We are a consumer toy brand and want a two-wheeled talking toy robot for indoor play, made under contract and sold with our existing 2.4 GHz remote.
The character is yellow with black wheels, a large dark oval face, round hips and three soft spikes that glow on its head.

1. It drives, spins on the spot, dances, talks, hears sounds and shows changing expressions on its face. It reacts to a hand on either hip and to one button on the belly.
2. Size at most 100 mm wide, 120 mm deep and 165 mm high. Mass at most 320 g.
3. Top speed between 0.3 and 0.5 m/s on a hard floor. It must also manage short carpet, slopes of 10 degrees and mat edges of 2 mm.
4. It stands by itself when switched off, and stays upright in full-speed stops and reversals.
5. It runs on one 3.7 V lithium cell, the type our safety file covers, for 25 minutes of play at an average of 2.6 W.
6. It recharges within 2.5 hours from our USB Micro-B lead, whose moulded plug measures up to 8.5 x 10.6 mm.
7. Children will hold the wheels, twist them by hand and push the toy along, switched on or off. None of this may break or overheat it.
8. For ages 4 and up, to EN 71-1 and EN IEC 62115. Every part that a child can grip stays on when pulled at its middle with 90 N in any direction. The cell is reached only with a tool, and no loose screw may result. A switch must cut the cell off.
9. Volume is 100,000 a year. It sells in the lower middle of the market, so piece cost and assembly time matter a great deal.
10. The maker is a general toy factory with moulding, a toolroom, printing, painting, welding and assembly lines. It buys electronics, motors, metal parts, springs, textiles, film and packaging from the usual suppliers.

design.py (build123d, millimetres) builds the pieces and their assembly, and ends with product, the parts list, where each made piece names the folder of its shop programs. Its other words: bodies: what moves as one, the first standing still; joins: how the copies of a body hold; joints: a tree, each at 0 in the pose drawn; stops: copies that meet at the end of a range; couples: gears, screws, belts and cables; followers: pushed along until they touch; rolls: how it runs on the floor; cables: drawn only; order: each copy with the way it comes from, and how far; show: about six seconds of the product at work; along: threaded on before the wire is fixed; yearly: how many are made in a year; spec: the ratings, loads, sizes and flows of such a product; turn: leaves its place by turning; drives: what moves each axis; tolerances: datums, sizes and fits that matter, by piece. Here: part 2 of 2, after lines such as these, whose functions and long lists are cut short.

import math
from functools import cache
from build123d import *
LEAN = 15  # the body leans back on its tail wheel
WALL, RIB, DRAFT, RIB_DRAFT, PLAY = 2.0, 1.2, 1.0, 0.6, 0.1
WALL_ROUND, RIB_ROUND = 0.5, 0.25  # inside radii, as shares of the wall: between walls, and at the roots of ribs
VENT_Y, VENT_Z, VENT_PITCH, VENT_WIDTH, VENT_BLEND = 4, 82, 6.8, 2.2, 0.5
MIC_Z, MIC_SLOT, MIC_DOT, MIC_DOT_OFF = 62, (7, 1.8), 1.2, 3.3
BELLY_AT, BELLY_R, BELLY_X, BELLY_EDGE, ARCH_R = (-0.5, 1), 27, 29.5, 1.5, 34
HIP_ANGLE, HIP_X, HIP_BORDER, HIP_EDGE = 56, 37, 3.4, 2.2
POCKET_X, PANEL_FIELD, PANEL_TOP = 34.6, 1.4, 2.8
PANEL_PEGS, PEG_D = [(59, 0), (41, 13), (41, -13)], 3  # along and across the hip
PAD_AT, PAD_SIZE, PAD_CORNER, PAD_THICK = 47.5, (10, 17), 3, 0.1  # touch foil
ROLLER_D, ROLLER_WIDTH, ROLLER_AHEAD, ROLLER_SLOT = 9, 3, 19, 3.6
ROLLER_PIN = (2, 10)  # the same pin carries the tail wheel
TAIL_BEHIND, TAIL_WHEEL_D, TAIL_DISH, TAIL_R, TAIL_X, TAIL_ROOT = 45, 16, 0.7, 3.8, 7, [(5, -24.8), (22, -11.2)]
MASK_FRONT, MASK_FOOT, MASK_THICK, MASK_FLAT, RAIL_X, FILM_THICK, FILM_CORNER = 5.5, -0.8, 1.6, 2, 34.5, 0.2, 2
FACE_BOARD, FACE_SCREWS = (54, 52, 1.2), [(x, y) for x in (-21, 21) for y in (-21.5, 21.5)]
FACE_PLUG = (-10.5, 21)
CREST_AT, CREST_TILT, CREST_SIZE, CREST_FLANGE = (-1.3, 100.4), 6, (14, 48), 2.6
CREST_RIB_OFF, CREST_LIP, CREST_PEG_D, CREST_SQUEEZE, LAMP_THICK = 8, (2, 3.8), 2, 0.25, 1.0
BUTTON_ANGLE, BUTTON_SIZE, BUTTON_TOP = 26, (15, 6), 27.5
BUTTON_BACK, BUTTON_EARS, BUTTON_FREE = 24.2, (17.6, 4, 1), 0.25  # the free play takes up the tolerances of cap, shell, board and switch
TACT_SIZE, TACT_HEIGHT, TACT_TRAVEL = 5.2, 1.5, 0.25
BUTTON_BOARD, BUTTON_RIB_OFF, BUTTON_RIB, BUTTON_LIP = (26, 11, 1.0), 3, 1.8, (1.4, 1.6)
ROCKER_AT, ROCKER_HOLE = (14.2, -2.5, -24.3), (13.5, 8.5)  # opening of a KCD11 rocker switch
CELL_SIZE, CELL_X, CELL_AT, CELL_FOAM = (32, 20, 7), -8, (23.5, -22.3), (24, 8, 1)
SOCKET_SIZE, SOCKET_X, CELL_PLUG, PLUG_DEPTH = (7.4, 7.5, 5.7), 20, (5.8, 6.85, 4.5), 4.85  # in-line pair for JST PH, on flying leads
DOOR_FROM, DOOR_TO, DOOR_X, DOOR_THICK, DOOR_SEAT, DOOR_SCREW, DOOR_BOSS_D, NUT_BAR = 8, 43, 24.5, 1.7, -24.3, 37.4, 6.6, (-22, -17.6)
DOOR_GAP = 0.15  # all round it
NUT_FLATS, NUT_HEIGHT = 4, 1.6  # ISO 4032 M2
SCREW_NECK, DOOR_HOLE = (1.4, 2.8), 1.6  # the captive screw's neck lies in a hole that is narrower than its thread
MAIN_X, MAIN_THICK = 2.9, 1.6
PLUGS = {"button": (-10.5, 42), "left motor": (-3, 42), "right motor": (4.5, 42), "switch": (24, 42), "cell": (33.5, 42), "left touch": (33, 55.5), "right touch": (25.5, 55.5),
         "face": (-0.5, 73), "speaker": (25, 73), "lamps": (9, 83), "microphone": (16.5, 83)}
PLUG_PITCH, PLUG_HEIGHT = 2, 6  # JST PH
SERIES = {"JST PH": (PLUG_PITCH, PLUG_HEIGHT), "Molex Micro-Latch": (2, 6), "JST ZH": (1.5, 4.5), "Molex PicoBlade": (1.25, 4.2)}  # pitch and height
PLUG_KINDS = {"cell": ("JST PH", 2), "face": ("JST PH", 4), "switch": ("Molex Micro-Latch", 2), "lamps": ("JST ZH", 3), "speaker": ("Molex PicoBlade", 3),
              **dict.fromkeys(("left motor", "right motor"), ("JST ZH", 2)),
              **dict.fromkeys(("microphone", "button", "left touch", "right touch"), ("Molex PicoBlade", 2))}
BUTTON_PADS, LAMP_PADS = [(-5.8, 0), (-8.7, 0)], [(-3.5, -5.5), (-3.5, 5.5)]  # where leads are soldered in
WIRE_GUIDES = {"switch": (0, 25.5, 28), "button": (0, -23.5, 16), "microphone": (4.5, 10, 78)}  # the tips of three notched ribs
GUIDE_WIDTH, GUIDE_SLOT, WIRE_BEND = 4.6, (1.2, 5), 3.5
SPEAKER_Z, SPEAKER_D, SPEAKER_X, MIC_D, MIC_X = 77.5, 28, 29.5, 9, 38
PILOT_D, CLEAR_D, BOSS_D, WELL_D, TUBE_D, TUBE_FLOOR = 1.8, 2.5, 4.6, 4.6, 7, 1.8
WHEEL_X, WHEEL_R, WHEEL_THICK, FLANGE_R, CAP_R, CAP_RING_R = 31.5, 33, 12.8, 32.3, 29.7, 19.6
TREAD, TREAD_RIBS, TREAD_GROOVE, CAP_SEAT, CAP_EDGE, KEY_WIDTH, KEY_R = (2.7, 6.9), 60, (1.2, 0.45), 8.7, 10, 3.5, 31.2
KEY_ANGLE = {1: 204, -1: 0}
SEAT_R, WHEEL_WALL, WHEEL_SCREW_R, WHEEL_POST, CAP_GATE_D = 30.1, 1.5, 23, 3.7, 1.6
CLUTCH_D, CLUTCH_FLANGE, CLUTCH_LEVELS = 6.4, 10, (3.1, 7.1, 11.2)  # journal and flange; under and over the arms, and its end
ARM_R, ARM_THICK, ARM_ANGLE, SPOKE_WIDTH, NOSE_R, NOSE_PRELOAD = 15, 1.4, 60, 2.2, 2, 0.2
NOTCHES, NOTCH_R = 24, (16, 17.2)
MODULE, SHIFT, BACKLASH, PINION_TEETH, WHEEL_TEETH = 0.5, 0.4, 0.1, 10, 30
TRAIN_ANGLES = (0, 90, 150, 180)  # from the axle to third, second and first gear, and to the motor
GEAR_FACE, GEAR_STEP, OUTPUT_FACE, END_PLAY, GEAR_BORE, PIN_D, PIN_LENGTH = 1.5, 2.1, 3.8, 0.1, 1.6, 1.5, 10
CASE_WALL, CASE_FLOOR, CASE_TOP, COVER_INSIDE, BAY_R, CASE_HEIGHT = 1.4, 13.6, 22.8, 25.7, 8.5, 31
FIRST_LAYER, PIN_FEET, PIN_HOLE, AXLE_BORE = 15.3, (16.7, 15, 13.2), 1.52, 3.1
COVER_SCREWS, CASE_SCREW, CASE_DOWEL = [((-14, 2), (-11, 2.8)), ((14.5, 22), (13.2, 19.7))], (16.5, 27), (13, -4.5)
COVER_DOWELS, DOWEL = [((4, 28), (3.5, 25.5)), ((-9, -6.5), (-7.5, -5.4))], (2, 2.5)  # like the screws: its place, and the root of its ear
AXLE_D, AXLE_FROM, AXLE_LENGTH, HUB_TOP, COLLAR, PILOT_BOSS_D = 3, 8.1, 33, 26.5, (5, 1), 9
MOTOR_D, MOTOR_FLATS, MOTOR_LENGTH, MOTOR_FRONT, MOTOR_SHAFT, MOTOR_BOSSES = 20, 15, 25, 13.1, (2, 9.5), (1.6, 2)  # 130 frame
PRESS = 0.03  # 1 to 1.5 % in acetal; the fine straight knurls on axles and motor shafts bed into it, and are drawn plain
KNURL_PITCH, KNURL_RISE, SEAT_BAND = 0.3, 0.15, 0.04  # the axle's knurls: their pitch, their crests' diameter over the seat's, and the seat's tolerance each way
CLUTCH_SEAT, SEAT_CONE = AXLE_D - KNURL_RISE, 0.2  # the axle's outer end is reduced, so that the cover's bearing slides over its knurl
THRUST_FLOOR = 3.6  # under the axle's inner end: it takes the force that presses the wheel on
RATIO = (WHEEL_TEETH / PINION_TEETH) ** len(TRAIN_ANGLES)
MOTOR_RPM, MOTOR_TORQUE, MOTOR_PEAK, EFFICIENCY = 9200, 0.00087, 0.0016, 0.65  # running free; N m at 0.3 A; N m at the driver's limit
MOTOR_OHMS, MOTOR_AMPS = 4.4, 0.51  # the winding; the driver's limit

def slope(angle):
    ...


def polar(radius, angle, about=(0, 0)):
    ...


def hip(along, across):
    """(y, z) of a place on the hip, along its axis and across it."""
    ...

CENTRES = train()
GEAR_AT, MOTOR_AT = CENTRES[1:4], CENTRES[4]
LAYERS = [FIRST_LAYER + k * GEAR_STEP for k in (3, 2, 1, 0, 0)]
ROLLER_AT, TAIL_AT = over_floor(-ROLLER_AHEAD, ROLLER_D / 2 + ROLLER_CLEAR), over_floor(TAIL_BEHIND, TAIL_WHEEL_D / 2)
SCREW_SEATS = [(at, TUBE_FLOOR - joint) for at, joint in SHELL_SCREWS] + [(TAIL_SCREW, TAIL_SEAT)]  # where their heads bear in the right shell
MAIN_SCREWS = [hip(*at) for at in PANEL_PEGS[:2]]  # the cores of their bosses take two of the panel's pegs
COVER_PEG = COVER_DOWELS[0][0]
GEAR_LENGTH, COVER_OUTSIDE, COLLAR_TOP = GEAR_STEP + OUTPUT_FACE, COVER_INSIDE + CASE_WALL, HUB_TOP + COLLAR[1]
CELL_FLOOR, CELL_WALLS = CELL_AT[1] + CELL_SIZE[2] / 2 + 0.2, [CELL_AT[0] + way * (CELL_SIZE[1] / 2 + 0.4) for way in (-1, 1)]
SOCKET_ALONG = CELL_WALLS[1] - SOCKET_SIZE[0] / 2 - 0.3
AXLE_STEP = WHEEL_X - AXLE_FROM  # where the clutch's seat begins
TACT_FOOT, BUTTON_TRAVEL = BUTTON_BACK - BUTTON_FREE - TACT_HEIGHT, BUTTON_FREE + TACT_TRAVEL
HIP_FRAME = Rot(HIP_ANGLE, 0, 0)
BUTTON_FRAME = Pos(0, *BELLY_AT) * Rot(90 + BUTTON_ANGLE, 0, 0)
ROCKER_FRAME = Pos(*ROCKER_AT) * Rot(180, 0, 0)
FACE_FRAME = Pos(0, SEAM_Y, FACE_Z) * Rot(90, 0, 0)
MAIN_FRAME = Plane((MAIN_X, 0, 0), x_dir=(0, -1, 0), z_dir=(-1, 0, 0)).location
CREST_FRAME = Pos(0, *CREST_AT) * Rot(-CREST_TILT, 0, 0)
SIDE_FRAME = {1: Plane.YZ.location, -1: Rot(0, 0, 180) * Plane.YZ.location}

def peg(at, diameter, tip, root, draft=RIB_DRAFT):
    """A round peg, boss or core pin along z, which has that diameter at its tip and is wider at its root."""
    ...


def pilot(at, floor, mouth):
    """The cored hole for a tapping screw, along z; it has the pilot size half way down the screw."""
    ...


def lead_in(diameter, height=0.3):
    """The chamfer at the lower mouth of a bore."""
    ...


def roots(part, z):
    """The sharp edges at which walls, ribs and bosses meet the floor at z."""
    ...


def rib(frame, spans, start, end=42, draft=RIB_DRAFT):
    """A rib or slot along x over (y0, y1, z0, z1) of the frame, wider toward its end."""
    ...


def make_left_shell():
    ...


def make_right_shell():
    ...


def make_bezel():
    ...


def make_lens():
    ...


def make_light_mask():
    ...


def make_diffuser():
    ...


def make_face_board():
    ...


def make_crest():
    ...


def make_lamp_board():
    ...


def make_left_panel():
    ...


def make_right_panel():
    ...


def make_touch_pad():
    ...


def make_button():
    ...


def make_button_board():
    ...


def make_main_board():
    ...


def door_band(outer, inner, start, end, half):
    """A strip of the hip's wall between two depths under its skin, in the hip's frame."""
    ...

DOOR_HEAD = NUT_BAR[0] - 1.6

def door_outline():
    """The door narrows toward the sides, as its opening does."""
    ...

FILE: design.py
def make_cell_door():
    start = DOOR_FROM + DOOR_GAP
    with BuildPart() as part:
        add(door_band(0, DOOR_THICK, DOOR_FROM, DOOR_TO, DOOR_X))
        add(door_band(1, WALL + 1.4, DOOR_FROM, start + 1.6, 5))
        extrude(door_outline(), -40, mode=Mode.INTERSECT)
        add(door_band(WALL + 0.25, WALL + 1.4, start - 1.8, start + 0.8, 5))
        with Locations((0, CELL_WALLS[0] - RIB / 2, DOOR_SEAT - 0.05)):
            Box(2 * DOOR_X - 3, RIB, 2.3, align=(Align.CENTER, Align.CENTER, Align.MAX))
        with BuildSketch(Plane.XY.offset(CELL_FLOOR - 0.8)):  # keeps the cell off its plug
            with Locations((CELL_X + CELL_SIZE[0] / 2 + 0.3 + RIB / 2, CELL_AT[0] - 1)):
                Rectangle(RIB, 8)
        extrude(amount=-7.5, taper=-RIB_DRAFT)
        add(peg((0, DOOR_SCREW), DOOR_BOSS_D, NUT_BAR[0], NUT_BAR[0] - 4.2))
        add([peg((0, DOOR_SCREW), 4.4, DOOR_HEAD, -32), peg((0, DOOR_SCREW), DOOR_HOLE, NUT_BAR[0], DOOR_HEAD, 0)], mode=Mode.SUBTRACT)
    return part.part


ROLLER_BORE, ROLLER_EDGE = ROLLER_PIN[0] + PLAY, 0.3


def make_roller():
    with BuildPart() as part:
        Cylinder(ROLLER_D / 2, ROLLER_WIDTH)
        fillet(part.edges().filter_by(GeomType.CIRCLE), ROLLER_EDGE)
        Hole(ROLLER_BORE / 2)
    return part.part


def make_tail_wheel():
    with BuildPart() as part:
        Cylinder(TAIL_WHEEL_D / 2, ROLLER_WIDTH)
        fillet(part.edges().filter_by(GeomType.CIRCLE), ROLLER_WIDTH / 2 - 0.3)  # crowned, so that it slides sideways in a spin
        for way in (-1, 1):
            with BuildSketch(Plane.XY.offset(way * ROLLER_WIDTH / 2)):
                Circle(TAIL_WHEEL_D / 2 - 2)
                Circle(ROLLER_PIN[0] + 0.6, mode=Mode.SUBTRACT)
            extrude(amount=-way * TAIL_DISH, mode=Mode.SUBTRACT)
        Hole(ROLLER_PIN[0] / 2 + PLAY)
        add(Pos(0, 0, -ROLLER_WIDTH / 2) * lead_in(ROLLER_PIN[0] + 2 * PLAY), mode=Mode.SUBTRACT)
    return part.part


# ---------------------------------------------------------------- wheel

WHEEL_SCREWS = [polar(WHEEL_SCREW_R, angle) for angle in (30, 150, 270)]
SEAT_INSIDE, CAP_GATE_AT = SEAT_R - 1.4, polar(WHEEL_SCREW_R, 90)


def make_wheel_hub():
    under, over, _ = CLUTCH_LEVELS
    with BuildPart() as part:
        with BuildSketch(Plane.XZ):
            with BuildLine():
                RadiusArc((FLANGE_R - 2.5, 0), (FLANGE_R, TREAD[0]), -2.8)
                Polyline((FLANGE_R, TREAD[0]), (SEAT_R, TREAD[0]), (SEAT_R - 0.05, TREAD[1] - 0.3), (SEAT_R - 0.35, TREAD[1]), (SEAT_INSIDE, TREAD[1]),
                         (SEAT_INSIDE - 0.1, WHEEL_WALL), (0, WHEEL_WALL), (0, 0), (FLANGE_R - 2.5, 0))
            make_face()
        revolve()
        add(peg((0, 0), 2 * NOTCH_R[1] + 2, over, WHEEL_WALL))  # the ring of notches for the clutch
        with BuildPart(mode=Mode.SUBTRACT):
            for z in (WHEEL_WALL, over):
                with BuildSketch(Plane.XY.offset(z)):
                    grow = (z - (under + over) / 2) * slope(DRAFT)
                    Polygon(*[polar(NOTCH_R[1 - k % 2] + grow, k * 180 / NOTCHES) for k in range(2 * NOTCHES)], align=None)
            loft(ruled=True)
        add(peg((0, 0), CLUTCH_FLANGE, under - PLAY / 2, WHEEL_WALL))
        fillet(roots(part, WHEEL_WALL), WHEEL_WALL * WALL_ROUND)
        add([peg(at, TUBE_D, WHEEL_POST, WHEEL_WALL) for at in WHEEL_SCREWS])
        for inner, outer, height in ((CLUTCH_FLANGE / 2 - 0.5, NOTCH_R[1] + 0.3, under - 0.4), (NOTCH_R[1] + 0.5, SEAT_INSIDE + 0.3, WHEEL_POST + 1)):  # spokes
            with BuildSketch(Plane.XY.offset(WHEEL_WALL)):
                with PolarLocations((inner + outer) / 2, 6):
                    Rectangle(outer - inner, RIB)
            extrude(amount=height - WHEEL_WALL, taper=DRAFT)
        fillet(roots(part, WHEEL_WALL), WHEEL_WALL * RIB_ROUND)
        add([peg((0, 0), CLUTCH_D + PLAY, under, 0, 0), Pos(0, 0, under) * Rot(180, 0, 0) * lead_in(CLUTCH_D + PLAY, 0.4)], mode=Mode.SUBTRACT)
        for at in WHEEL_SCREWS:
            add([peg(at, WELL_D, WHEEL_POST - WHEEL_WALL, 0), peg(at, CLEAR_D, WHEEL_POST, 0, 0)], mode=Mode.SUBTRACT)
        with Locations((SEAT_R - 1, 0, TREAD[1])):  # clocks the rim
            Box(3, KEY_WIDTH + 0.2, 3.8, mode=Mode.SUBTRACT)
    return part.part


def make_clutch():
    """The wheel's centre: four springy arms, two leading and two trailing, whose noses press into the hub's notches."""
    under, over, end = CLUTCH_LEVELS
    flank = Vector(polar(NOTCH_R[0], 180 / NOTCHES)) - Vector(NOTCH_R[1], 0)
    nose = NOTCH_R[1] - NOSE_R * flank.length / flank.Y + NOSE_PRELOAD
    with BuildPart() as part:
        with BuildSketch(Plane.XY.offset(under)):
            for turn in (90, 270):
                SlotArc(Edge.make_three_point_arc(*[polar(ARM_R, turn + way * ARM_ANGLE) for way in (-1, 0, 1)]), ARM_THICK)
                with Locations(*[polar(nose, turn + way * ARM_ANGLE) for way in (-1, 1)]):
                    Circle(NOSE_R)
            Circle(ARM_R - ARM_THICK / 2, mode=Mode.SUBTRACT)
            Rectangle(SPOKE_WIDTH, 2 * ARM_R)
        extrude(amount=over - under)
        add([peg((0, 0), CLUTCH_D, 0, end, 0), peg((0, 0), CLUTCH_FLANGE, under + WHEEL_WALL, under)])
        chamfer(part.edges().filter_by(GeomType.CIRCLE).filter_by(lambda e: e.center().Z in (0, end)), 0.3)
        add([peg((0, 0), CLUTCH_SEAT - PRESS, AXLE_LENGTH - AXLE_STEP, 0, 0), lead_in(CLUTCH_SEAT - PRESS)], mode=Mode.SUBTRACT)  # pressed home on the axle's end
    return part.part


def make_tyre():
    wide, deep = TREAD_GROOVE
    with BuildPart() as part:
        with BuildSketch():
            Circle(WHEEL_R)
            with PolarLocations(WHEEL_R - deep, TREAD_RIBS, 180 / TREAD_RIBS):
                Polygon((0, 0), (2 * deep, -wide), (2 * deep, wide), align=None, mode=Mode.SUBTRACT)
            Circle(SEAT_R, mode=Mode.SUBTRACT)
            with Locations((KEY_R, 0)):
                Rectangle(4, KEY_WIDTH + 0.2, align=(Align.MIN, Align.CENTER), mode=Mode.SUBTRACT)
        extrude(amount=TREAD[1] - TREAD[0])
    return part.part


def make_wheel_rim():
    inside, seat, edge = SEAT_INSIDE - 1.4, CAP_SEAT - TREAD[1], CAP_EDGE - TREAD[1]
    with BuildPart() as part:
        with BuildSketch(Plane.XZ):
            with BuildLine():
                RadiusArc((FLANGE_R + 0.1, 0), (CAP_R + 0.55, edge - 0.2), -5)
                Polyline((CAP_R + 0.55, edge - 0.2), (CAP_R + 0.15, edge - 0.2), (CAP_R + 0.15, seat), (inside + 0.1, seat), (inside, 0), (inside + 0.05, -1.7), (SEAT_INSIDE - 0.45, -1.7),
                         (SEAT_INSIDE - 0.15, -1.4), (SEAT_INSIDE - 0.15, 0), (FLANGE_R + 0.1, 0))
            make_face()
        revolve()
        with BuildSketch():  # the key that bridges the tread, and the lug in the hub
            with Locations((KEY_R + 0.55, 0)):
                Rectangle(0.95, KEY_WIDTH)
        extrude(amount=-2.5)
        with BuildSketch():
            with Locations((SEAT_INSIDE + 0.4, 0)):
                Rectangle(1.6, KEY_WIDTH)
        extrude(amount=-1.7)
    return part.part

def make_wheel_cap():
    top, edge, sunk = WHEEL_THICK - CAP_SEAT, CAP_EDGE - CAP_SEAT, 1
    inside, bore, mouth = top - WHEEL_WALL, (CLUTCH_D + PLAY) / 2, CLUTCH_LEVELS[2] - CAP_SEAT - 2.5
    with BuildPart() as part:
        with BuildSketch(Plane.XZ) as profile:
            with BuildLine():
                RadiusArc((0, top), (CAP_RING_R - 1.1, top - sunk), 170)
                Line((CAP_RING_R - 1.1, top - sunk), (CAP_RING_R, top))
                RadiusArc((CAP_RING_R, top), (CAP_R, edge), 21)
                Polyline((CAP_R, edge), (CAP_R, 0), (CAP_R - 1.6, 0), (CAP_R - 1.6, 0.5))
                RadiusArc((CAP_R - 1.6, 0.5), (CAP_RING_R + 0.8, inside), -21)
                Polyline((CAP_RING_R + 0.8, inside), (CAP_RING_R - 0.6, inside - sunk), (bore + 1, inside), (bore + 1, mouth), (bore + 0.4, mouth),
                         (bore, mouth + 0.4), (bore, inside), (0, inside), (0, top))  # with the outer bearing on the clutch
            make_face()
            fillet(profile.vertices().filter_by(lambda v: v.X > bore + 2 and v.Y > edge - 0.01 and (v.Y > top - sunk - 0.01 or v.X > CAP_R - 0.01)), 0.6)
        revolve()
        foot = WHEEL_POST - CAP_SEAT
        add([peg(at, BOSS_D, foot, top - 1.4) for at in WHEEL_SCREWS])
        add(peg(CAP_GATE_AT, CAP_GATE_D, foot, top - 1.4))  # the melt enters by this pin, whose tip stands free between the hub's spokes
        add([pilot(at, top - 2, foot) for at in WHEEL_SCREWS], mode=Mode.SUBTRACT)
    return part.part


# ---------------------------------------------------------------- gearbox

def gear_outline(teeth, plane):
    """Involute teeth at 20 degrees, one of them on x; pinions are shifted out and wheels in."""
    shift, addendum = (-SHIFT, 1.05) if teeth == WHEEL_TEETH else (SHIFT, 0.9)
    pitch, pressure = MODULE * teeth / 2, math.radians(20)
    base, tip, root = pitch * math.cos(pressure), pitch + MODULE * (addendum + shift), pitch - MODULE * (1.25 - shift)
    thick = MODULE * (math.pi / 2 + 2 * shift * math.tan(pressure)) - BACKLASH / 2

    def half(radius):
        angle = math.acos(min(base / radius, 1))
        return math.degrees(thick / (2 * pitch) + math.tan(pressure) - pressure - math.tan(angle) + angle)

    start = max(base, root)
    radii = [start, start + 0.4 * (tip - start), tip]
    with BuildSketch(plane) as sketch:
        with BuildLine() as line:
            for k in range(teeth):
                turn, step = k * 360 / teeth, 360 / teeth
                rise, fall = ([polar(r, turn + way * half(r)) for r in radii] for way in (-1, 1))
                gap = [polar(root, turn + half(start) + 0.03 * step), polar(root, turn + step - half(start) - 0.03 * step)]
                corners = [fall[0], *gap, polar(start, turn + step - half(start))]
                add([Edge.make_three_point_arc(*rise), Edge.make_line(rise[2], fall[2]), Edge.make_three_point_arc(*fall[::-1]), *[Edge.make_line(a, b) for a, b in zip(corners, corners[1:])]])
        make_face()
    return sketch.sketch


def make_motor_pinion():
    """Its closed end stops on the shaft's, and takes the gate, so that no weld line runs along the bore."""
    depth = MOTOR_FRONT + MOTOR_SHAFT[1] - LAYERS[4]
    with BuildPart() as part:
        extrude(gear_outline(PINION_TEETH, Plane.XY), depth + 1)
        add([peg((0, 0), MOTOR_SHAFT[0] - PRESS, depth, 0, 0), lead_in(MOTOR_SHAFT[0] - PRESS)], mode=Mode.SUBTRACT)
    return part.part


def make_compound_gear():
    with BuildPart() as part:
        extrude(gear_outline(WHEEL_TEETH, Plane.XY), GEAR_FACE)
        extrude(gear_outline(PINION_TEETH, Plane.XY.offset(GEAR_FACE)), GEAR_LENGTH - GEAR_FACE)
        Hole(GEAR_BORE / 2)
        add(lead_in(GEAR_BORE), mode=Mode.SUBTRACT)
    return part.part


def make_output_gear():
    with BuildPart() as part:
        extrude(gear_outline(WHEEL_TEETH, Plane.XY), OUTPUT_FACE)
        add(peg((0, 0), 10.6, GEAR_FACE, OUTPUT_FACE), mode=Mode.SUBTRACT)
        add(peg((0, 0), 2 * AXLE_D, HUB_TOP - LAYERS[0], GEAR_FACE))
        Hole((AXLE_D - PRESS) / 2)
        add(lead_in(AXLE_D - PRESS), mode=Mode.SUBTRACT)
    return part.part


def make_axle():
    with BuildPart() as part:
        Cylinder(AXLE_D / 2, AXLE_STEP - SEAT_CONE, align=(Align.CENTER, Align.CENTER, Align.MIN))
        with Locations((0, 0, AXLE_STEP - SEAT_CONE)):
            Cone(AXLE_D / 2, CLUTCH_SEAT / 2, SEAT_CONE, align=(Align.CENTER, Align.CENTER, Align.MIN))
        Cylinder(CLUTCH_SEAT / 2, AXLE_LENGTH, align=(Align.CENTER, Align.CENTER, Align.MIN))
        rims = part.edges().filter_by(GeomType.CIRCLE).sort_by(Axis.Z)
        chamfer([rims[0], rims[-1]], 0.3)
        with Locations((0, 0, HUB_TOP - AXLE_FROM)):  # stops the output gear, and bears on the cover when the wheel is pulled off
            Cylinder(COLLAR[0] / 2, COLLAR[1], align=(Align.CENTER, Align.CENTER, Align.MIN))
    return part.part


def bay_outline(plane, radius):
    """The outline round the gears."""
    with BuildSketch(plane) as sketch:
        Polygon(*CENTRES[:4], (MOTOR_AT[0] + 4, MOTOR_AT[1]), align=None)
        offset(amount=radius)
    return sketch.sketch


def ears(plane, width):
    with BuildSketch(plane) as sketch:
        for at, root in COVER_SCREWS + COVER_DOWELS:
            SlotArc(Edge.make_line(at, root), width)
    return sketch.sketch


def make_gear_case():
    floor, rear = CASE_FLOOR + CASE_WALL, (-MOTOR_AT[0], MOTOR_AT[1])
    well, boss = ((way * CASE_SCREW[0], CASE_SCREW[1]) for way in (-1, 1))
    dowel, socket = ((way * CASE_DOWEL[0], CASE_DOWEL[1]) for way in (-1, 1))
    edge, blend = BAY_R + CASE_WALL + 0.4, 0.9
    with BuildPart() as part:
        with BuildSketch(Plane.XY.offset(CASE_FLOOR)):
            Circle(2 * CASE_HEIGHT)
        extrude(amount=CASE_WALL)
        with BuildSketch(Plane.XY.offset(floor)):  # the bay's wall with its ears, blended into it
            add([bay_outline(Plane.XY, BAY_R + CASE_WALL + 0.1 + blend), ears(Plane.XY, BOSS_D + 0.2 + 2 * blend)])
            offset(amount=-blend)
        extrude(amount=CASE_TOP - floor, taper=RIB_DRAFT)
        extrude(bay_outline(Plane.XY.offset(floor), BAY_R), CASE_TOP - floor, taper=-RIB_DRAFT, mode=Mode.SUBTRACT)
        add([peg((0, 0), 6, LAYERS[1] - 0.6, floor), peg((0, 0), 6, 0, CASE_FLOOR)])  # the two cases butt here when the wheels are pressed on
        add([peg(well, TUBE_D, 0, CASE_FLOOR), peg(boss, BOSS_D, 0, CASE_FLOOR), peg(dowel, 3.2, 0, CASE_FLOOR), peg(socket, 4.4, 0, CASE_FLOOR), peg(dowel, 2, -2.5, 0)])
        walls = [root for z in (floor, CASE_FLOOR) for root in roots(part, z) if root.length < 2 * CASE_HEIGHT]
        fillet(walls, CASE_WALL * WALL_ROUND)
        with BuildSketch() as plate:  # the outline of the floor
            with Locations((0, -edge)):
                Rectangle(2 * (GEAR_AT[0][0] + edge), CASE_HEIGHT + edge, align=(Align.CENTER, Align.MIN))
            fillet(plate.vertices().group_by(Axis.Y)[0], edge - 0.5)
            fillet(plate.vertices().group_by(Axis.Y)[-1], 3.8)
        extrude(amount=CASE_TOP + 1, both=True, mode=Mode.INTERSECT)
        add([peg(at, 3.7, layer - END_PLAY, floor) for at, layer in zip(GEAR_AT, LAYERS[1:])])
        add([peg(rear, 12.6, MOTOR_LENGTH - MOTOR_FRONT + PLAY, CASE_FLOOR), peg(GEAR_AT[2], 3.6, PIN_FEET[2] - 1, CASE_FLOOR)])
        add(peg(MOTOR_AT, 10, MOTOR_FRONT + PLAY, CASE_FLOOR))  # holds the motor's front boss under the floor
        for way in (-1, 1):  # ribs on the motor's flats
            middle = MOTOR_AT[0] + way * (MOTOR_FLATS / 2 + 0.66)
            add(rib(Pos(middle, MOTOR_AT[1], 0) * Rot(0, -90, 0), (-5, 5, -0.54, 0.54), CASE_FLOOR - 7, CASE_FLOOR))
        add([peg(rear, 10.2, MOTOR_LENGTH + MOTOR_BOSSES[1] - MOTOR_FRONT + 2 * PLAY, 10, 0), peg(MOTOR_AT, 6.05, floor, MOTOR_FRONT, 0), peg(socket, 1.9, CASE_FLOOR - 1, 0), peg((0, 0), AXLE_D, AXLE_FROM - END_PLAY - THRUST_FLOOR, 0)], mode=Mode.SUBTRACT)
        add([peg(well, WELL_D, TUBE_FLOOR, floor), peg(well, CLEAR_D, 0, TUBE_FLOOR, 0), pilot(boss, CASE_FLOOR - 1, 0)], mode=Mode.SUBTRACT)
        add([peg(at, PIN_HOLE, foot - END_PLAY, CASE_TOP, 0) for at, foot in zip(GEAR_AT, PIN_FEET)], mode=Mode.SUBTRACT)
        add([peg(at, DOWEL[0], floor + 0.5, CASE_TOP) for at, _ in COVER_DOWELS], mode=Mode.SUBTRACT)
        add([pilot(at, floor + 0.5, CASE_TOP) for at, _ in COVER_SCREWS], mode=Mode.SUBTRACT)
        add([peg((0, 0), AXLE_BORE, AXLE_FROM - END_PLAY, CASE_TOP), Pos(0, 0, LAYERS[1] - 0.6) * Rot(180, 0, 0) * lead_in(AXLE_BORE + 0.2)], mode=Mode.SUBTRACT)
    return part.part


def make_gear_cover():
    top, wall = WHEEL_X - 0.6, BELLY_X - WALL - PLAY
    with BuildPart() as part:
        extrude(bay_outline(Plane.XY.offset(CASE_TOP), BAY_R + CASE_WALL), COVER_OUTSIDE - CASE_TOP, taper=RIB_DRAFT)
        extrude(ears(Plane.XY.offset(CASE_TOP), BOSS_D + 1.2), CASE_WALL)
        extrude(bay_outline(Plane.XY.offset(CASE_TOP), BAY_R + 0.05), COVER_INSIDE - CASE_TOP, mode=Mode.SUBTRACT)
        add([peg(at, 3.7, layer + GEAR_LENGTH + END_PLAY, COVER_INSIDE) for at, layer in zip(GEAR_AT, LAYERS[1:])])
        add([peg((0, 0), PILOT_BOSS_D + 3, wall, COVER_OUTSIDE), peg(GEAR_AT[0], 3.6, wall, COVER_OUTSIDE)])  # bear on the shell's wall
        add([peg((0, 0), PILOT_BOSS_D, COLLAR_TOP + 1.6, wall), peg((0, 0), 6, top, COLLAR_TOP), peg(COVER_PEG, PEG_D, wall + 0.7, CASE_TOP + CASE_WALL, 0)])
        chamfer(part.edges().filter_by(GeomType.CIRCLE).filter_by(lambda e: e.center().Z > COLLAR_TOP), 0.4)
        with BuildPart() as dowels:  # line the cover's bearings up with the case's
            add([peg(at, DOWEL[0], CASE_TOP - DOWEL[1], CASE_TOP, 0) for at, _ in COVER_DOWELS])
            chamfer(dowels.edges().group_by(Axis.Z)[0], 0.4)
        thrust = COLLAR_TOP + END_PLAY
        add([peg((0, 0), 2 * AXLE_D + 0.6, thrust, CASE_TOP), peg((0, 0), AXLE_BORE, top, CASE_TOP, 0), Pos(0, 0, thrust) * lead_in(AXLE_BORE)], mode=Mode.SUBTRACT)
        for at, foot, layer in zip(GEAR_AT, PIN_FEET, LAYERS[1:]):
            floor = layer + GEAR_LENGTH + END_PLAY
            add([peg(at, PIN_HOLE, foot + PIN_LENGTH + END_PLAY, floor, 0), Pos(*at, floor) * lead_in(PIN_HOLE)], mode=Mode.SUBTRACT)
        add([peg(at, CLEAR_D, CASE_TOP, COVER_OUTSIDE, 0) for at, _ in COVER_SCREWS], mode=Mode.SUBTRACT)
    return part.part


# ---------------------------------------------------------------- bought parts

MOTOR_TAGS = [(way * 2.5, MOTOR_D / 2 + 2, 2 - MOTOR_LENGTH) for way in (-1, 1)]
ROCKER_TAGS = [(way * 2.5, 0, -13.4) for way in (-1, 1)]


def make_motor():
    """130 frame: boss 6 in front and 10 behind, two solder tags on the end cap."""
    with BuildPart() as part:
        with BuildSketch():
            Circle(MOTOR_D / 2)
            Rectangle(MOTOR_FLATS, MOTOR_D + 1, mode=Mode.INTERSECT)
        extrude(amount=-MOTOR_LENGTH)
        add([peg((0, 0), 6, MOTOR_BOSSES[0], 0, 0), peg((0, 0), 10, -MOTOR_LENGTH - MOTOR_BOSSES[1], -MOTOR_LENGTH, 0)])
        with Locations(*MOTOR_TAGS):
            Box(1.8, 3.5, 0.4, align=(Align.CENTER, Align.MAX, Align.CENTER))
        add(peg((0, 0), MOTOR_SHAFT[0] + 0.06, -MOTOR_LENGTH - 0.1, 2, 0), mode=Mode.SUBTRACT)
    return part.part


def make_motor_shaft():
    with BuildPart() as part:
        add(peg((0, 0), MOTOR_SHAFT[0], -MOTOR_LENGTH, MOTOR_SHAFT[1], 0))
        chamfer(part.edges().sort_by(Axis.Z)[-1], 0.2)
    return part.part


def make_cell():
    with BuildPart() as part:
        Box(*CELL_SIZE)
        fillet(part.edges().filter_by(Axis.X), 1.5)
    return part.part


def make_cell_foam():
    with BuildPart() as part:
        Box(*CELL_FOAM, align=(Align.CENTER, Align.CENTER, Align.MAX))
    return part.part


def plug_outline(plane, grip=0.0):
    """The section of a two-way plug, with the rib that keys it."""
    with BuildSketch(plane) as sketch:
        Rectangle(CELL_PLUG[0] - grip, CELL_PLUG[2] - 0.6 - grip)
        Rectangle(1.6, CELL_PLUG[2] / 2, align=(Align.CENTER, Align.MAX))
    return sketch.sketch


def make_cell_socket():
    with BuildPart() as part:
        Box(*SOCKET_SIZE, align=(Align.CENTER, Align.MIN, Align.CENTER))
        extrude(plug_outline(Plane.XZ, PRESS), -PLUG_DEPTH, mode=Mode.SUBTRACT)
    return part.part


def make_cell_plug():
    with BuildPart() as part:
        extrude(plug_outline(Plane.XZ.offset(-PLUG_DEPTH)), CELL_PLUG[1])
    return part.part


def make_speaker():
    with BuildPart() as part:
        with BuildSketch(Plane.XZ):
            Polygon((0, -0.8), (4, -1.5), (SPEAKER_D / 2 - 1.5, -0.4), (SPEAKER_D / 2 - 1.5, 0), (SPEAKER_D / 2, 0), (SPEAKER_D / 2, -2.2), (7.5, -2.8), (7.5, -5), (0, -5), align=None)
        revolve()
        with Locations((0, -10.5, -2.7)):
            Box(8, 3, 0.8)
    return part.part


def make_microphone():
    with BuildPart() as part:
        add([peg((0, 0), MIC_D, 0, -3, 0), peg((0, 0), 6, -3.4, -3, 0)])
        add(peg((0, 0), 3, -0.7, 0, 0), mode=Mode.SUBTRACT)
    return part.part


def make_main_switch():
    long, wide = (size - 0.2 for size in ROCKER_HOLE)
    with BuildPart() as part:
        Box(long, wide, 10, align=(Align.CENTER, Align.CENTER, Align.MAX))
        Box(long + 1.7, wide + 1.7, 1.2, align=(Align.CENTER, Align.CENTER, Align.MIN))
        with BuildSketch(Plane.XZ):
            Polygon((-5.8, 1.2), (5.5, 1.2), (5.5, 1.5), (1.5, 1.7), (-4, 5), align=None)
        extrude(amount=3.2, both=True)
        with BuildSketch(Plane.XZ):  # sprung barbs
            Polygon((-long / 2, -5), (long / 2, -5), (long / 2 + 0.55, -1.5), (-long / 2 - 0.55, -1.5), align=None)
        extrude(amount=1.5, both=True)
        with BuildSketch(Plane.XZ):
            with Locations(*[(way * (long / 2 - 0.9), -3.5) for way in (-1, 1)]):
                Rectangle(0.7, 6)
        extrude(amount=wide / 2, both=True, mode=Mode.SUBTRACT)
        with Locations(*ROCKER_TAGS):
            Box(0.5, 3, 3.4, align=(Align.CENTER, Align.CENTER, Align.MIN))
    return part.part


def make_tact_switch():
    with BuildPart() as part:
        Box(TACT_SIZE, TACT_SIZE, 1, align=(Align.CENTER, Align.CENTER, Align.MIN))
        with GridLocations(TACT_SIZE + 0.6, 3.8, 2, 2):
            Box(0.8, 0.6, 0.2, align=(Align.CENTER, Align.CENTER, Align.MIN))
        add(peg((0, 0), 2.08, 0.6 - TACT_TRAVEL, 1, 0), mode=Mode.SUBTRACT)
    return part.part


def make_tact_plunger():
    with BuildPart() as part:
        add(peg((0, 0), 2, TACT_HEIGHT, 0.6, 0))
    return part.part


def make_screw(diameter, length, head, high, point):
    """A pan-head screw with a cross recess."""
    with BuildPart() as part:
        Cylinder(head / 2, high, align=(Align.CENTER, Align.CENTER, Align.MIN))
        fillet(part.edges().sort_by(Axis.Z)[-1], 0.8)
        with BuildSketch(Plane.XZ):
            Polygon((0, 0), (0, -length), (diameter / 2 - 0.5 * point, -length), (diameter / 2, point - length), (diameter / 2, 0), align=None)
        revolve()
        with BuildSketch(Plane.XY.offset(high)):
            Rectangle(head / 2, 0.5)
            Rectangle(0.5, head / 2)
        extrude(amount=-1.1, mode=Mode.SUBTRACT)
    return part.part


def make_door_screw():
    """Captive: its thread is driven once through the door's hole, and then the neck runs free in it."""
    with BuildPart() as part:
        add(make_screw(2, 6, 4, 1.6, 0.4))
        with BuildSketch():
            Circle(1.2)
            Circle(SCREW_NECK[0] / 2, mode=Mode.SUBTRACT)
        extrude(amount=-SCREW_NECK[1], mode=Mode.SUBTRACT)
    return part.part


def make_nut():
    with BuildPart() as part:
        with BuildSketch():
            RegularPolygon(NUT_FLATS / 2, 6, major_radius=False)
            Circle(1, mode=Mode.SUBTRACT)
        extrude(amount=NUT_HEIGHT)
    return part.part


def make_pin(diameter, length):
    with BuildPart() as part:
        add(peg((0, 0), diameter, 0, length, 0))
        chamfer(part.edges().filter_by(GeomType.CIRCLE), diameter / 10)
    return part.part


# ---------------------------------------------------------------- assembly

BODY = Pos(0, 0, WHEEL_R) * Rot(-LEAN, 0, 0)
SIDES = {1: "left", -1: "right"}
SIDE = {side: BODY * frame for side, frame in SIDE_FRAME.items()}
WHEEL = {side: SIDE[side] * Pos(0, 0, WHEEL_X) * Rot(0, 0, KEY_ANGLE[side]) for side in SIDES}
MOTOR = {side: SIDE[side] * Pos(*MOTOR_AT, MOTOR_FRONT) for side in SIDES}
FACE, CREST, BUTTON, HIP, MAIN, ROCKER = (BODY * frame for frame in (FACE_FRAME, CREST_FRAME, BUTTON_FRAME, HIP_FRAME, MAIN_FRAME, ROCKER_FRAME))
SOCKET = HIP * Pos(0, 0, CELL_FLOOR) * Rot(0, RIB_DRAFT, 0) * Pos(SOCKET_X, SOCKET_ALONG, -SOCKET_SIZE[2] / 2) * Rot(0, 0, 90)
FACE_BOARD_Z = MASK_FOOT - FACE_BOARD[2]
FLIP = Rot(180, 0, 0)


def mesh_turns():
    """How far output gear, compound gears and pinion are turned, so that their teeth mesh."""
    turns = [0]
    for angle in TRAIN_ANGLES:
        turns.append(angle + 180 + 180 / PINION_TEETH - WHEEL_TEETH / PINION_TEETH * (turns[-1] - angle))
    return turns


def on_side(side, at, x):
    """A place at (y, z) on either side of the body, whose z points outward."""
    return SIDE[side] * Pos(side * at[0], at[1], x)


if __name__ == "__main__":
    long_screw, short_screw = make_screw(2.3, 8, 4.4, 1.9, 1.8), make_screw(2.3, 6, 4.4, 1.9, 1.8)
    case, cover, motor, shaft, axle = make_gear_case(), make_gear_cover(), make_motor(), make_motor_shaft(), make_axle()
    pinion, gear, output, pin = make_motor_pinion(), make_compound_gear(), make_output_gear(), make_pin(PIN_D, PIN_LENGTH)
    clutch, roller_pin = make_clutch(), make_pin(*ROLLER_PIN)
    hub, tyre, rim, cap, pad = make_wheel_hub(), make_tyre(), make_wheel_rim(), make_wheel_cap(), make_touch_pad()
    turns = mesh_turns()
    assembly = Compound(children=[
        BODY * make_left_shell(),  # Left shell-1
        BODY * make_right_shell(),  # Right shell-1
        *[on_side(-1, at, seat) * long_screw for at, seat in SCREW_SEATS],  # Shell screw
        SIDE[1] * Pos(0, 0, POCKET_X) * make_left_panel(),  # Left panel-1
        SIDE[-1] * Pos(0, 0, POCKET_X) * make_right_panel(),  # Right panel-1
        FACE * make_bezel(),  # Bezel-1
        FACE * make_lens(),  # Lens-1
        FACE * make_light_mask(),  # Light mask-1
        FACE * Pos(0, 0, MASK_FRONT) * make_diffuser(),  # Diffuser-1
        FACE * Pos(0, 0, FACE_BOARD_Z) * make_face_board(),  # Face board-1
        *[FACE * Pos(*at, FACE_BOARD_Z) * FLIP * short_screw for at in FACE_SCREWS],  # Face screw
        CREST * make_crest(),  # Crest-1
        CREST * Pos(0, 0, -CREST_FLANGE - LAMP_THICK) * make_lamp_board(),  # Lamp board-1
        BUTTON * Pos(0, 0, BUTTON_BACK) * make_button(),  # Button-1
        BUTTON * Pos(0, 0, TACT_FOOT - BUTTON_BOARD[2]) * make_button_board(),  # Button board-1
        BUTTON * Pos(0, 0, TACT_FOOT) * make_tact_switch(),  # Tactile switch-1
        BUTTON * Pos(0, 0, TACT_FOOT) * make_tact_plunger(),  # Tactile plunger-1
        MAIN * make_main_board(),  # Main board-1
        *[MAIN * Pos(-y, z, MAIN_THICK) * long_screw for y, z in MAIN_SCREWS],  # Board screw
        on_side(-1, (VENT_Y, SPEAKER_Z), SPEAKER_X) * make_speaker(),  # Speaker-1
        on_side(1, (VENT_Y, MIC_Z), MIC_X) * make_microphone(),  # Microphone-1
        *[on_side(side, hip(PAD_AT, 0), POCKET_X - 0.9 * WALL - PAD_THICK) * Rot(0, 0, side * HIP_ANGLE) * pad for side in SIDES],  # Touch pad
        ROCKER * make_main_switch(),  # Main switch-1
        HIP * Pos(CELL_X, *CELL_AT) * make_cell(),  # Cell-1
        HIP * Pos(CELL_X, CELL_AT[0], CELL_AT[1] - CELL_SIZE[2] / 2) * make_cell_foam(),  # Cell foam-1
        SOCKET * make_cell_socket(),  # Cell socket-1
        SOCKET * make_cell_plug(),  # Cell plug-1
        HIP * make_cell_door(),  # Cell door-1
        HIP * Pos(0, DOOR_SCREW, NUT_BAR[0] + RIB) * make_nut(),  # Door nut-1
        HIP * Pos(0, DOOR_SCREW, DOOR_HEAD) * FLIP * make_door_screw(),  # Door screw-1
        on_side(1, ROLLER_AT, 0) * make_roller(),  # Roller-1
        on_side(1, TAIL_AT, 0) * make_tail_wheel(),  # Tail wheel-1
        *[on_side(1, at, -ROLLER_PIN[1] / 2) * roller_pin for at in (ROLLER_AT, TAIL_AT)],  # Roller pin
        *[SIDE[side] * case for side in SIDES],  # Gear case
        *[SIDE[side] * cover for side in SIDES],  # Gear cover
        *[SIDE[side] * Pos(-CASE_SCREW[0], CASE_SCREW[1], TUBE_FLOOR) * long_screw for side in SIDES],  # Case screw
        *[SIDE[side] * Pos(*at, CASE_TOP + CASE_WALL) * long_screw for side in SIDES for at, _ in COVER_SCREWS],  # Cover screw
        *[MOTOR[side] * motor for side in SIDES],  # Motor
        *[MOTOR[side] * shaft for side in SIDES],  # Motor shaft
        *[SIDE[side] * Pos(*MOTOR_AT, LAYERS[4]) * Rot(0, 0, turns[4]) * pinion for side in SIDES],  # Motor pinion
        *[SIDE[side] * Pos(*at, foot) * pin for side in SIDES for at, foot in zip(GEAR_AT, PIN_FEET)],  # Gear pin
        *[SIDE[side] * Pos(*CENTRES[k], LAYERS[k]) * Rot(0, 0, turns[k]) * gear for side in SIDES for k in (1, 2, 3)],  # Compound gear
        *[SIDE[side] * Pos(0, 0, LAYERS[0]) * output for side in SIDES],  # Output gear
        *[SIDE[side] * Pos(0, 0, AXLE_FROM) * axle for side in SIDES],  # Axle
        *[WHEEL[side] * clutch for side in SIDES],  # Clutch
        *[WHEEL[side] * hub for side in SIDES],  # Wheel hub
        *[WHEEL[side] * Pos(0, 0, TREAD[0]) * tyre for side in SIDES],  # Tyre
        *[WHEEL[side] * Pos(0, 0, TREAD[1]) * rim for side in SIDES],  # Wheel rim
        *[WHEEL[side] * Pos(0, 0, CAP_SEAT) * cap for side in SIDES],  # Wheel cap
        *[WHEEL[side] * Pos(*at, WHEEL_POST - WHEEL_WALL) * FLIP * long_screw for side in SIDES for at in WHEEL_SCREWS],  # Wheel screw
    ])


# ---------------------------------------------------------------- product

def point(frame, *at):
    return [round(v, 3) for v in (frame * Pos(*at)).position]


def way(frame, *along):
    return [round(v, 5) for v in (frame * Pos(*along)).position - frame.position]


def copies(name, first, count=1):
    return [f"{name}-{first + k}" for k in range(count)]


def put(names, direction, travel):
    return {"put": [names] if isinstance(names, str) else names, "from": direction, "travel": travel}


def lead(colour, corners, diameter=1.0):
    """One insulated wire, which runs straight from corner to corner and takes each in an even bend."""
    spots = [Vector(at) for at in corners]
    steps = [(b - a).normalized() for a, b in zip(spots, spots[1:])]
    path = [(spots[0], steps[0])]
    for at, before, after in zip(spots[1:], steps, steps[1:]):
        reach = WIRE_BEND * slope(before.get_angle(after) / 2)
        path += [(at - before * reach, before), (at + after * reach, after)]
    path.append((spots[-1], steps[-1]))
    return {"d": diameter, "finish": f"{colour} plastic", "through": [["body", [round(v, 2) for v in at], [round(v, 3) for v in to]] for at, to in path]}


def into_plug(name, offset, below=0.0):
    # The last corners of a wire that ends in a keyed plug on the main board; only the socket is drawn
    series, ways = PLUG_KINDS[name]
    pitch, height = SERIES[series]
    y, z = PLUGS[name][0] + offset * pitch * (2 if ways == 3 else 1), PLUGS[name][1]
    top, turn = MAIN_X - MAIN_THICK - height, MAIN_X - MAIN_THICK - PLUG_HEIGHT - WIRE_BEND - 1.5
    return [point(BODY, *at) for at in [(turn, y, z - below)] * bool(below) + [(turn, y, z), (top, y, z)]]


def through_guide(name, offset, under, over):
    """The corners under and over one of the notched ribs, through which a wire rises."""
    x, y, z = WIRE_GUIDES[name]
    return [point(BODY, x + GUIDE_SLOT[1] - 1.4 + 1.3 * offset, y, z + reach) for reach in (-under, over)]

def wiring():
    """Speaker and right touch pad have loops, so that they can be unplugged with the right shell lifted off; the cell's pair of plugs lifts out of its bay."""
    leads = []
    inside = lambda *spots: [point(BODY, *at) for at in spots]
    in_bay = lambda *spots: [point(HIP, *at) for at in spots]
    for k, colour in enumerate(("red", "black")):
        s = k - 0.5
        for side in SIDES:
            u, v, w = MOTOR_TAGS[k if side > 0 else 1 - k]
            leads.append(lead(colour, [point(MOTOR[side], u, v, w), point(MOTOR[side], u, v + 4.6 - 1.9 * side, w), *into_plug(f"{SIDES[side]} motor", s, 8 - 2 * side)], 1.1))
        pin, back, level = s * PLUG_PITCH, PLUG_DEPTH - CELL_PLUG[1], CELL_AT[1] - 1.2 + 1.2 * s
        end, turn = CELL_X + CELL_SIZE[0] / 2, SOCKET_X - back + WIRE_BEND + 0.7 + s
        leads.append(lead(colour, [*in_bay((end, 16.5 + pin, CELL_AT[1]), (end + 4, 16.5 + pin, CELL_AT[1]), (turn - 7, 20.5 + pin, level), (turn, 20.5 + pin, level), (turn, SOCKET_ALONG + pin, level + 0.6)),
                                   point(SOCKET, pin, back, 0)], 1.1))
        rise = SOCKET_SIZE[1] + WIRE_BEND + 0.2
        leads.append(lead(colour, [point(SOCKET, pin, SOCKET_SIZE[1], 0), point(SOCKET, 0.8 * pin, rise, 0), point(SOCKET, 0.8 * pin, rise, 6.8),
                                   *inside((24, 30.3 + 1.5 * s, 24), (24, 30.3 + 1.5 * s, 33)), *into_plug("cell", s, 8)], 1.1))
        u, v, w = ROCKER_TAGS[k]
        leads.append(lead("red", [point(ROCKER, u, v - 1.5, w + 0.9), point(ROCKER, u, v - 4, w + 0.9), *inside((9 + 3 * s, 13, -10), (7 + 2 * s, 18.7, -2), (6 + 2 * s, 19, 19.5)),
                                  *through_guide("switch", s, 2.7, 5.5 + s), *into_plug("switch", s, 8)], 1.1))
        x, v = BUTTON_PADS[1 - k]
        foot = TACT_FOOT - BUTTON_BOARD[2]
        leads.append(lead("white", [point(BUTTON, x, v, foot), point(BUTTON, x, v, foot - 2.8), *inside((x + 1, -18, 1)), *through_guide("button", s, 4, 8 + 2 * s),
                                    *inside((-9.5, -20 + 2 * s, 33)), *into_plug("button", s)]))
        u, v = LAMP_PADS[k]
        foot = -CREST_FLANGE - LAMP_THICK
        leads.append(lead(colour, [point(CREST, u, v, foot), point(CREST, u, v, foot - 6), *inside((-10.5, 9 + 3 * s, 90.5)), *into_plug("lamps", s)]))
        y, z = VENT_Y + 5 * s, SPEAKER_Z - 10.5
        leads.append(lead("yellow", [*inside((3.1 - SPEAKER_X, y, z), (-20, y, z), (-20, y, 53 + 2 * s), (-20, 25 - 2 * s, 53 + 2 * s)), *into_plug("speaker", -s)]))
        y = VENT_Y + 2 * s
        leads.append(lead("green", [*inside((MIC_X - 3.4, y, MIC_Z), (22 + 4 * s, y, MIC_Z)), *through_guide("microphone", s, 8, 5),
                                    *inside((8 + 1.3 * s, 16.5 + 2 * s, 91)), *into_plug("microphone", s, -8)]))
    y, z = hip(PAD_AT, 0)
    x = POCKET_X - 0.9 * WALL - PAD_THICK
    leads.append(lead("blue", [*inside((x, y, z), (x - 6, y, z), (8, 41, 46), (-9.5, 41, 46)), *into_plug("left touch", -0.5)]))
    leads.append(lead("blue", [*inside((-x, y, z), (6 - x, y, z), (6 - x, 0, z), (6 - x, 0, 47.5)), *into_plug("right touch", -0.5, 8)]))
    for k, colour in enumerate(("red", "white", "green", "black")):
        s = k - 1.5
        start = [point(FACE, FACE_PLUG[0] - s * PLUG_PITCH, FACE_PLUG[1], FACE_BOARD_Z - PLUG_HEIGHT - out) for out in (0, 5)]
        y, z = PLUGS["face"]
        leads.append(lead(colour, [*start, *inside((-12 - s * PLUG_PITCH, y + s * PLUG_PITCH, z)), into_plug("face", s)[-1]]))
    return leads


YELLOW, BLACK, WHITE = "#f9df4c plastic", "#1c1c1f plastic", "white plastic"
MOULDED = {"Left shell": ("ABS", YELLOW), "Right shell": ("ABS", YELLOW), "Bezel": ("ABS", YELLOW), "Left panel": ("ABS", YELLOW), "Right panel": ("ABS", YELLOW),
           "Button": ("ABS", YELLOW), "Cell door": ("ABS", YELLOW), "Lens": ("PC", "#17171a smoked clear"), "Light mask": ("ABS", BLACK), "Crest": ("TPE", "#f3e9e6 plastic"),
           "Wheel hub": ("ABS", BLACK), "Wheel rim": ("ABS", BLACK), "Wheel cap": ("ABS", BLACK), "Tyre": ("TPE", "black rubber"),
           "Gear case": ("ABS", "#e6e0c3 plastic"), "Gear cover": ("ABS", "#e6e0c3 plastic"),
           "Motor pinion": ("acetal (POM)", WHITE), "Compound gear": ("acetal (POM)", WHITE), "Output gear": ("acetal (POM)", WHITE),
           "Clutch": ("acetal (POM)", WHITE), "Tail wheel": ("acetal (POM)", BLACK)}
OTHERS = {"Axle": ("bolt steel 23MnB4", "nickel"), "Roller": ("cold-heading steel C10C", "nickel"), "Diffuser": ("PET", "clear"), "Touch pad": ("copper", "copper"),
          "Main board": ("FR4", "green plastic"), "Face board": ("FR4", WHITE), "Lamp board": ("FR4", WHITE), "Button board": ("FR4", "green plastic")}
MOTOR_NAME = f"brushed DC motor, 130 frame, 3.7 V, {MOTOR_RPM} rpm, {MOTOR_OHMS} ohm, 0.85 A stalled, knurled shaft, 100 nF across its tags"
TACT_NAME = "tactile switch 5.2 x 5.2 x 1.5, 2.6 N, sprung by its dome"
BOUGHT = {
    "Motor": {"bought": MOTOR_NAME, "material": "steel DC01", "finish": "zinc steel", "grams": 17},
    "Motor shaft": {"bought": MOTOR_NAME, "material": "steel C45", "finish": "steel", "grams": 0.9},
    "Tactile switch": {"bought": TACT_NAME, "material": "PA6", "finish": "steel", "grams": 0.08},
    "Tactile plunger": {"bought": TACT_NAME, "material": "brass C260", "finish": "brass", "grams": 0.02},
    "Cell": {"bought": "lithium polymer cell 702030, 3.7 V 350 mAh, 10 C, 32 long with its protection circuit and the thermistor on that circuit", "finish": "aluminium", "grams": 8.8},
    "Cell foam": {"bought": "self-adhesive foam pad 24 x 8 x 1", "material": "foam", "finish": "black rubber", "grams": 0.02},
    "Cell socket": {"bought": "in-line socket for JST PH, 2 ways, 2 A", "material": "PA6", "finish": WHITE, "grams": 0.3},
    "Cell plug": {"bought": "plug JST PHR-2, 2 A, crimped on the cell's leads", "material": "PA6", "finish": WHITE, "grams": 0.1},
    "Speaker": {"bought": "speaker 28 mm, 8 ohm 0.5 W", "material": "steel DC01", "finish": "zinc steel", "grams": 5},
    "Microphone": {"bought": "electret microphone 6 mm in a 9 mm damping sleeve", "finish": "black rubber", "grams": 0.4},
    "Main switch": {"bought": "snap-in rocker switch KCD11, 15 x 10, 3 A", "material": "PA6", "finish": "#efe6e0 plastic", "grams": 1.5},
    "Gear pin": {"bought": f"ISO2338 {PIN_D}x{PIN_LENGTH}"},
    "Roller pin": {"bought": "hardened dowel pin ISO 8734 A, {} x {}".format(*ROLLER_PIN), "material": "bearing steel 100Cr6", "finish": "steel", "grams": 0.25},
    "Door screw": {"bought": "captive pan-head screw M2 x 6 with a waisted shank", "material": "cold-heading steel C10C", "finish": "nickel", "grams": 0.24,
                   "threads": [{"male": True, "d": 2, "pitch": 0.4, "from": [0, 0, -SCREW_NECK[1]], "to": [0, 0, -6]}]},
    "Door nut": {"bought": "ISO4032 M2"},
    "Face screw": {"bought": "TAPPING 2.3x6"},
    **{name: {"bought": "TAPPING 2.3x8"} for name in ("Shell screw", "Board screw", "Case screw", "Cover screw", "Wheel screw")},
}

LEFT, RIGHT, BEHIND = [1, 0, 0], [-1, 0, 0], way(FACE, 0, 0, -1)
bodies = {"body": ["Left shell-1"], "roller": ["Roller-1"], "tail wheel": ["Tail wheel-1"], "button": ["Button-1"], "plunger": ["Tactile plunger-1"]}
joints = [{"name": "roller", "type": "hinge", "on": "body", "moves": "roller", "at": point(BODY, 0, *ROLLER_AT), "axis": LEFT},
          {"name": "tail wheel", "type": "hinge", "on": "body", "moves": "tail wheel", "at": point(BODY, 0, *TAIL_AT), "axis": LEFT},
          {"name": "button", "type": "slide", "on": "body", "moves": "button", "at": point(BUTTON, 0, 0, BUTTON_TOP), "axis": way(BUTTON, 0, 0, -1),
           "range": [0, BUTTON_TRAVEL], "holds_by": "hand"},  # the switch's dome pushes it back, all but its free play
          {"name": "plunger", "type": "slide", "on": "body", "moves": "plunger", "at": point(BUTTON, 0, 0, TACT_FOOT + TACT_HEIGHT), "axis": way(BUTTON, 0, 0, -1),
           "range": [0, TACT_TRAVEL]}]  # the dome stays undrawn
joins = [["Left panel-1", "Left shell-1", "glue"], ["Right panel-1", "Right shell-1", "glue"], ["Crest-1", "Lamp board-1", "press"],
         ["Diffuser-1", "Light mask-1", "glue"], ["Touch pad-1", "Left shell-1", "glue"], ["Touch pad-2", "Right shell-1", "glue"],
         ["Speaker-1", "Right shell-1", "glue"], ["Microphone-1", "Left shell-1", "glue"], ["Main switch-1", "Left shell-1", "snap"],
         ["Tactile switch-1", "Button board-1", "solder"], ["Cell foam-1", "Cell-1", "glue"], ["Light mask-1", "Bezel-1", "glue"],
         ["Roller pin-1", "Left shell-1", "press"], ["Roller pin-2", "Left shell-1", "press"],
         ["Cell plug-1", "Cell socket-1", "press"]]  # the plug holds by its contacts and a friction lock, and pulls out by hand
couples, drives, parts_aside, train_steps = [], [], [], []
for n, (side, name) in enumerate(SIDES.items(), 1):
    out, back = [side, 0, 0], [-side, 0, 0]
    wheel_screws, gears = copies("Wheel screw", 3 * n - 2, 3), copies("Compound gear", 3 * n - 2, 3)
    chain = [(f"{name} wheel", f"Output gear-{n}"), *zip([f"{name} {stage} gear" for stage in ("third", "second", "first")], gears), (f"{name} rotor", f"Motor pinion-{n}")]
    for k, (body, copy) in enumerate(chain):
        bodies[body] = [copy]
        joints.append({"name": body, "type": "hinge", "on": "body", "moves": body, "at": point(SIDE[side], *CENTRES[k], LAYERS[k]), "axis": LEFT})
        if k:
            couples.append({"follows": body, "drive": chain[k - 1][0], "ratio": -WHEEL_TEETH / PINION_TEETH, "between": [copy, chain[k - 1][1]]})
    bodies[f"{name} wheel"] += [f"Axle-{n}", f"Clutch-{n}", f"Wheel hub-{n}", f"Tyre-{n}", f"Wheel rim-{n}", f"Wheel cap-{n}", *wheel_screws]  # as one until the clutch slips
    bodies[f"{name} rotor"].append(f"Motor shaft-{n}")
    joins += [[f"Motor pinion-{n}", f"Motor shaft-{n}", "press"], [f"Output gear-{n}", f"Axle-{n}", "press"], [f"Clutch-{n}", f"Axle-{n}", "press"]]
    drives.append({"joint": f"{name} wheel", "by": [f"Motor-{n}", f"Motor shaft-{n}"], "rated": round(MOTOR_TORQUE * RATIO * EFFICIENCY, 3),
                   "peak": round(MOTOR_PEAK * RATIO * EFFICIENCY, 3), "speed": round(MOTOR_RPM / RATIO * 6), "brake": False})
    parts_aside += [
        {"group": f"{name} case", "steps": [{"put": [f"Gear case-{n}"]}, put([f"Motor-{n}", f"Motor shaft-{n}"], back, 30), put(f"Motor pinion-{n}", out, 12)]},
        {"group": f"{name} axle", "steps": [{"put": [f"Axle-{n}"]}, put(f"Output gear-{n}", back, 22)]},
        {"group": f"{name} wheel", "steps": [{"put": [f"Wheel hub-{n}"]}, put(f"Clutch-{n}", out, 12), put(f"Tyre-{n}", out, 12), put(f"Wheel rim-{n}", out, 12),
                                             put(f"Wheel cap-{n}", out, 12), put(wheel_screws, back, 12)]}]
    # Gears, pins and axle bores are greased as they go in; the grease stays undrawn
    train_steps += [put(copies("Gear pin", 3 * n - 2, 3), out, 14), *[put(gear, out, 14) for gear in gears[::-1]], put(f"@{name} axle", out, 22),
                    put(f"Gear cover-{n}", out, 24), put(copies("Cover screw", 2 * n - 1, 2), out, 12)]

PIECES = {name: {"folder": name.lower().replace(" ", "_"), "material": material, "finish": finish} for name, (material, finish) in {**MOULDED, **OTHERS}.items()}
PIECES["Clutch"]["flexible"] = True  # its 1.4 arms spring; they are drawn unloaded, with their noses NOSE_PRELOAD into the notches

product = {
    "name": "Two-wheeled talking toy robot",
    "yearly": 100000,
    "pieces": {**PIECES, **BOUGHT},
    "bodies": bodies,
    "joins": joins,
    "joints": joints,
    "stops": [{"joint": "button", "at": 0, "between": ["Button-1", "Left shell-1"]}, {"joint": "button", "at": BUTTON_TRAVEL, "between": ["Button-1", "Tactile plunger-1"]},
              {"joint": "plunger", "at": TACT_TRAVEL, "between": ["Tactile plunger-1", "Tactile switch-1"]}],
    "followers": [{"joint": "plunger", "between": ["Tactile plunger-1", "Button-1"], "toward": -1}],
    "couples": couples,
    "drives": drives,
    # It stands on both tyres and the tail wheel; the front roller is off the floor, and catches it when it brakes
    "rolls": {"along": [0, -1, 0], "wheels": [["left wheel", "Tyre-1"], ["right wheel", "Tyre-2"], ["tail wheel", "Tail wheel-1"]]},
    # Cell rail: 3.7 V, 0.7 A mean and 1.6 A at most, from the protected cell through its 2 A plug, a resettable 1.1 A fuse, the main switch, which cuts the drives,
    # and two transistors that cut the rail while the charger is plugged in. A 5.1 V zener takes what the motors give when the toy is pushed.
    # It feeds the amplifier (yellow pair to the speaker) and a twin bridge driver (red and black to each motor), which holds each motor to 0.51 A in starts, reversals and stalls;
    # the controller reads both shunts, stops a held wheel, and ramps the motors over 0.5 s between rest and full speed.
    # Light rail: 5 V, 0.25 A, from a step-up converter that works down to 2 V, for the face board (four cores), the crest lamps (red and black) and the logic's regulator.
    # Logic rail: 3.0 V, 60 mA, for controller, speech memory, receiver, microphone (green pair), button (white pair) and touch pads (a blue lead and a plug each).
    # Charging: 5 V, 200 mA, from the USB socket in the back of the head, with a lamp beside it that shows when the cell is full.
    "cables": wiring(),
    "order": [
        *parts_aside,
        {"group": "gearbox", "steps": [{"put": ["@left case"]}, put("@right case", RIGHT, 40), put("Case screw-1", LEFT, 30), put("Case screw-2", RIGHT, 30), *train_steps]},
        {"group": "display", "steps": [{"put": ["Light mask-1"]}, put("Diffuser-1", way(FACE, 0, 0, 1), 10), put("Face board-1", BEHIND, 10), put(copies("Face screw", 1, 4), BEHIND, 12)]},
        {"group": "face", "steps": [{"put": ["Bezel-1"]}, put("Lens-1", BEHIND, 16), put("@display", BEHIND, 16)]},
        {"group": "crest", "steps": [{"put": ["Crest-1"]}, put("Lamp board-1", way(CREST, 0, 0, -1), 8)]},
        {"group": "key", "steps": [{"put": ["Button board-1"]}, put(["Tactile switch-1", "Tactile plunger-1"], way(BUTTON, 0, 0, 1), 6)]},
        {"group": "right half", "steps": [{"put": ["Right shell-1"]}, put(["Speaker-1", "Touch pad-2"], LEFT, 45)]},
        {"group": "cell", "steps": [{"put": ["Cell-1"]}, put("Cell foam-1", way(HIP, 0, 0, -1), 6)]},
        {"group": "cell plugs", "steps": [{"put": ["Cell socket-1"]}, put("Cell plug-1", way(SOCKET, 0, -1, 0), 8)]},  # mated outside, on their leads
        {"put": ["Left shell-1"]},
        put(["Microphone-1", "Touch pad-1"], RIGHT, 45),
        put(copies("Roller pin", 1, 2), RIGHT, 12),
        put("Main switch-1", way(ROCKER, 0, 0, 1), 24),
        put("@gearbox", RIGHT, 50),
        put("Main board-1", RIGHT, 12),
        put(copies("Board screw", 1, 2), RIGHT, 14),
        put("@key", RIGHT, 60),
        put("Button-1", RIGHT, 60),
        put("@crest", RIGHT, 16),
        put("@face", RIGHT, 90),
        put(["Door nut-1", "Roller-1", "Tail wheel-1"], RIGHT, 10),
        put("@right half", RIGHT, 66),  # all leads are plugged in and laid in their guides before it closes
        put(copies("Shell screw", 1, len(SCREW_SEATS)), RIGHT, 70),
        put("Left panel-1", LEFT, 12),
        put("Right panel-1", RIGHT, 12),
        put("@left wheel", LEFT, 16),
        put("@right wheel", RIGHT, 16),
        put("@cell plugs", way(HIP, 0, 0, -1), 16),
        {"put": ["@cell"], "path": [way(HIP, 0, 0, -9), way(HIP, 0, 16, -12)]},
        {"put": ["Cell door-1"], "turn": {"at": point(HIP, 0, DOOR_FROM, DOOR_SEAT - 2.7), "axis": LEFT, "angle": -18},
         "path": [way(HIP, 0, 2.2, -0.8), way(HIP, 0, 6, -3), way(HIP, 0, 18, -14)]},
        put("Door screw-1", way(HIP, 0, 0, -1), 14),  # from here on it stays in the door
    ],
    "show": [{"move": {"button": BUTTON_TRAVEL}, "seconds": 0.4}, {"move": {"button": 0}, "light": True, "seconds": 0.4},
             {"move": {"roll": 250}, "seconds": 1.8}, {"move": {"roll": 80}, "seconds": 1.2}, {"move": {"roll": 160}, "seconds": 0.9}, {"move": {"roll": 0}, "seconds": 1.3}],
    # The seats of output gear and clutch lie evenly about their sizes before knurling, so that the crests bite in the widest moulded bore
    "tolerances": {"Axle": {"features": [{"at": [diameter / 2, 0, round(z, 1)], "size": [-SEAT_BAND, SEAT_BAND]}
                                         for diameter, z in ((AXLE_D, LAYERS[0] - AXLE_FROM + OUTPUT_FACE / 2), (CLUTCH_SEAT, (AXLE_STEP + AXLE_LENGTH) / 2))]}},
    "spec": {"size": [85, 105, 150], "grams": 290, "volts": 3.7, "watts": 2.6, "run_hours": 0.42},
}
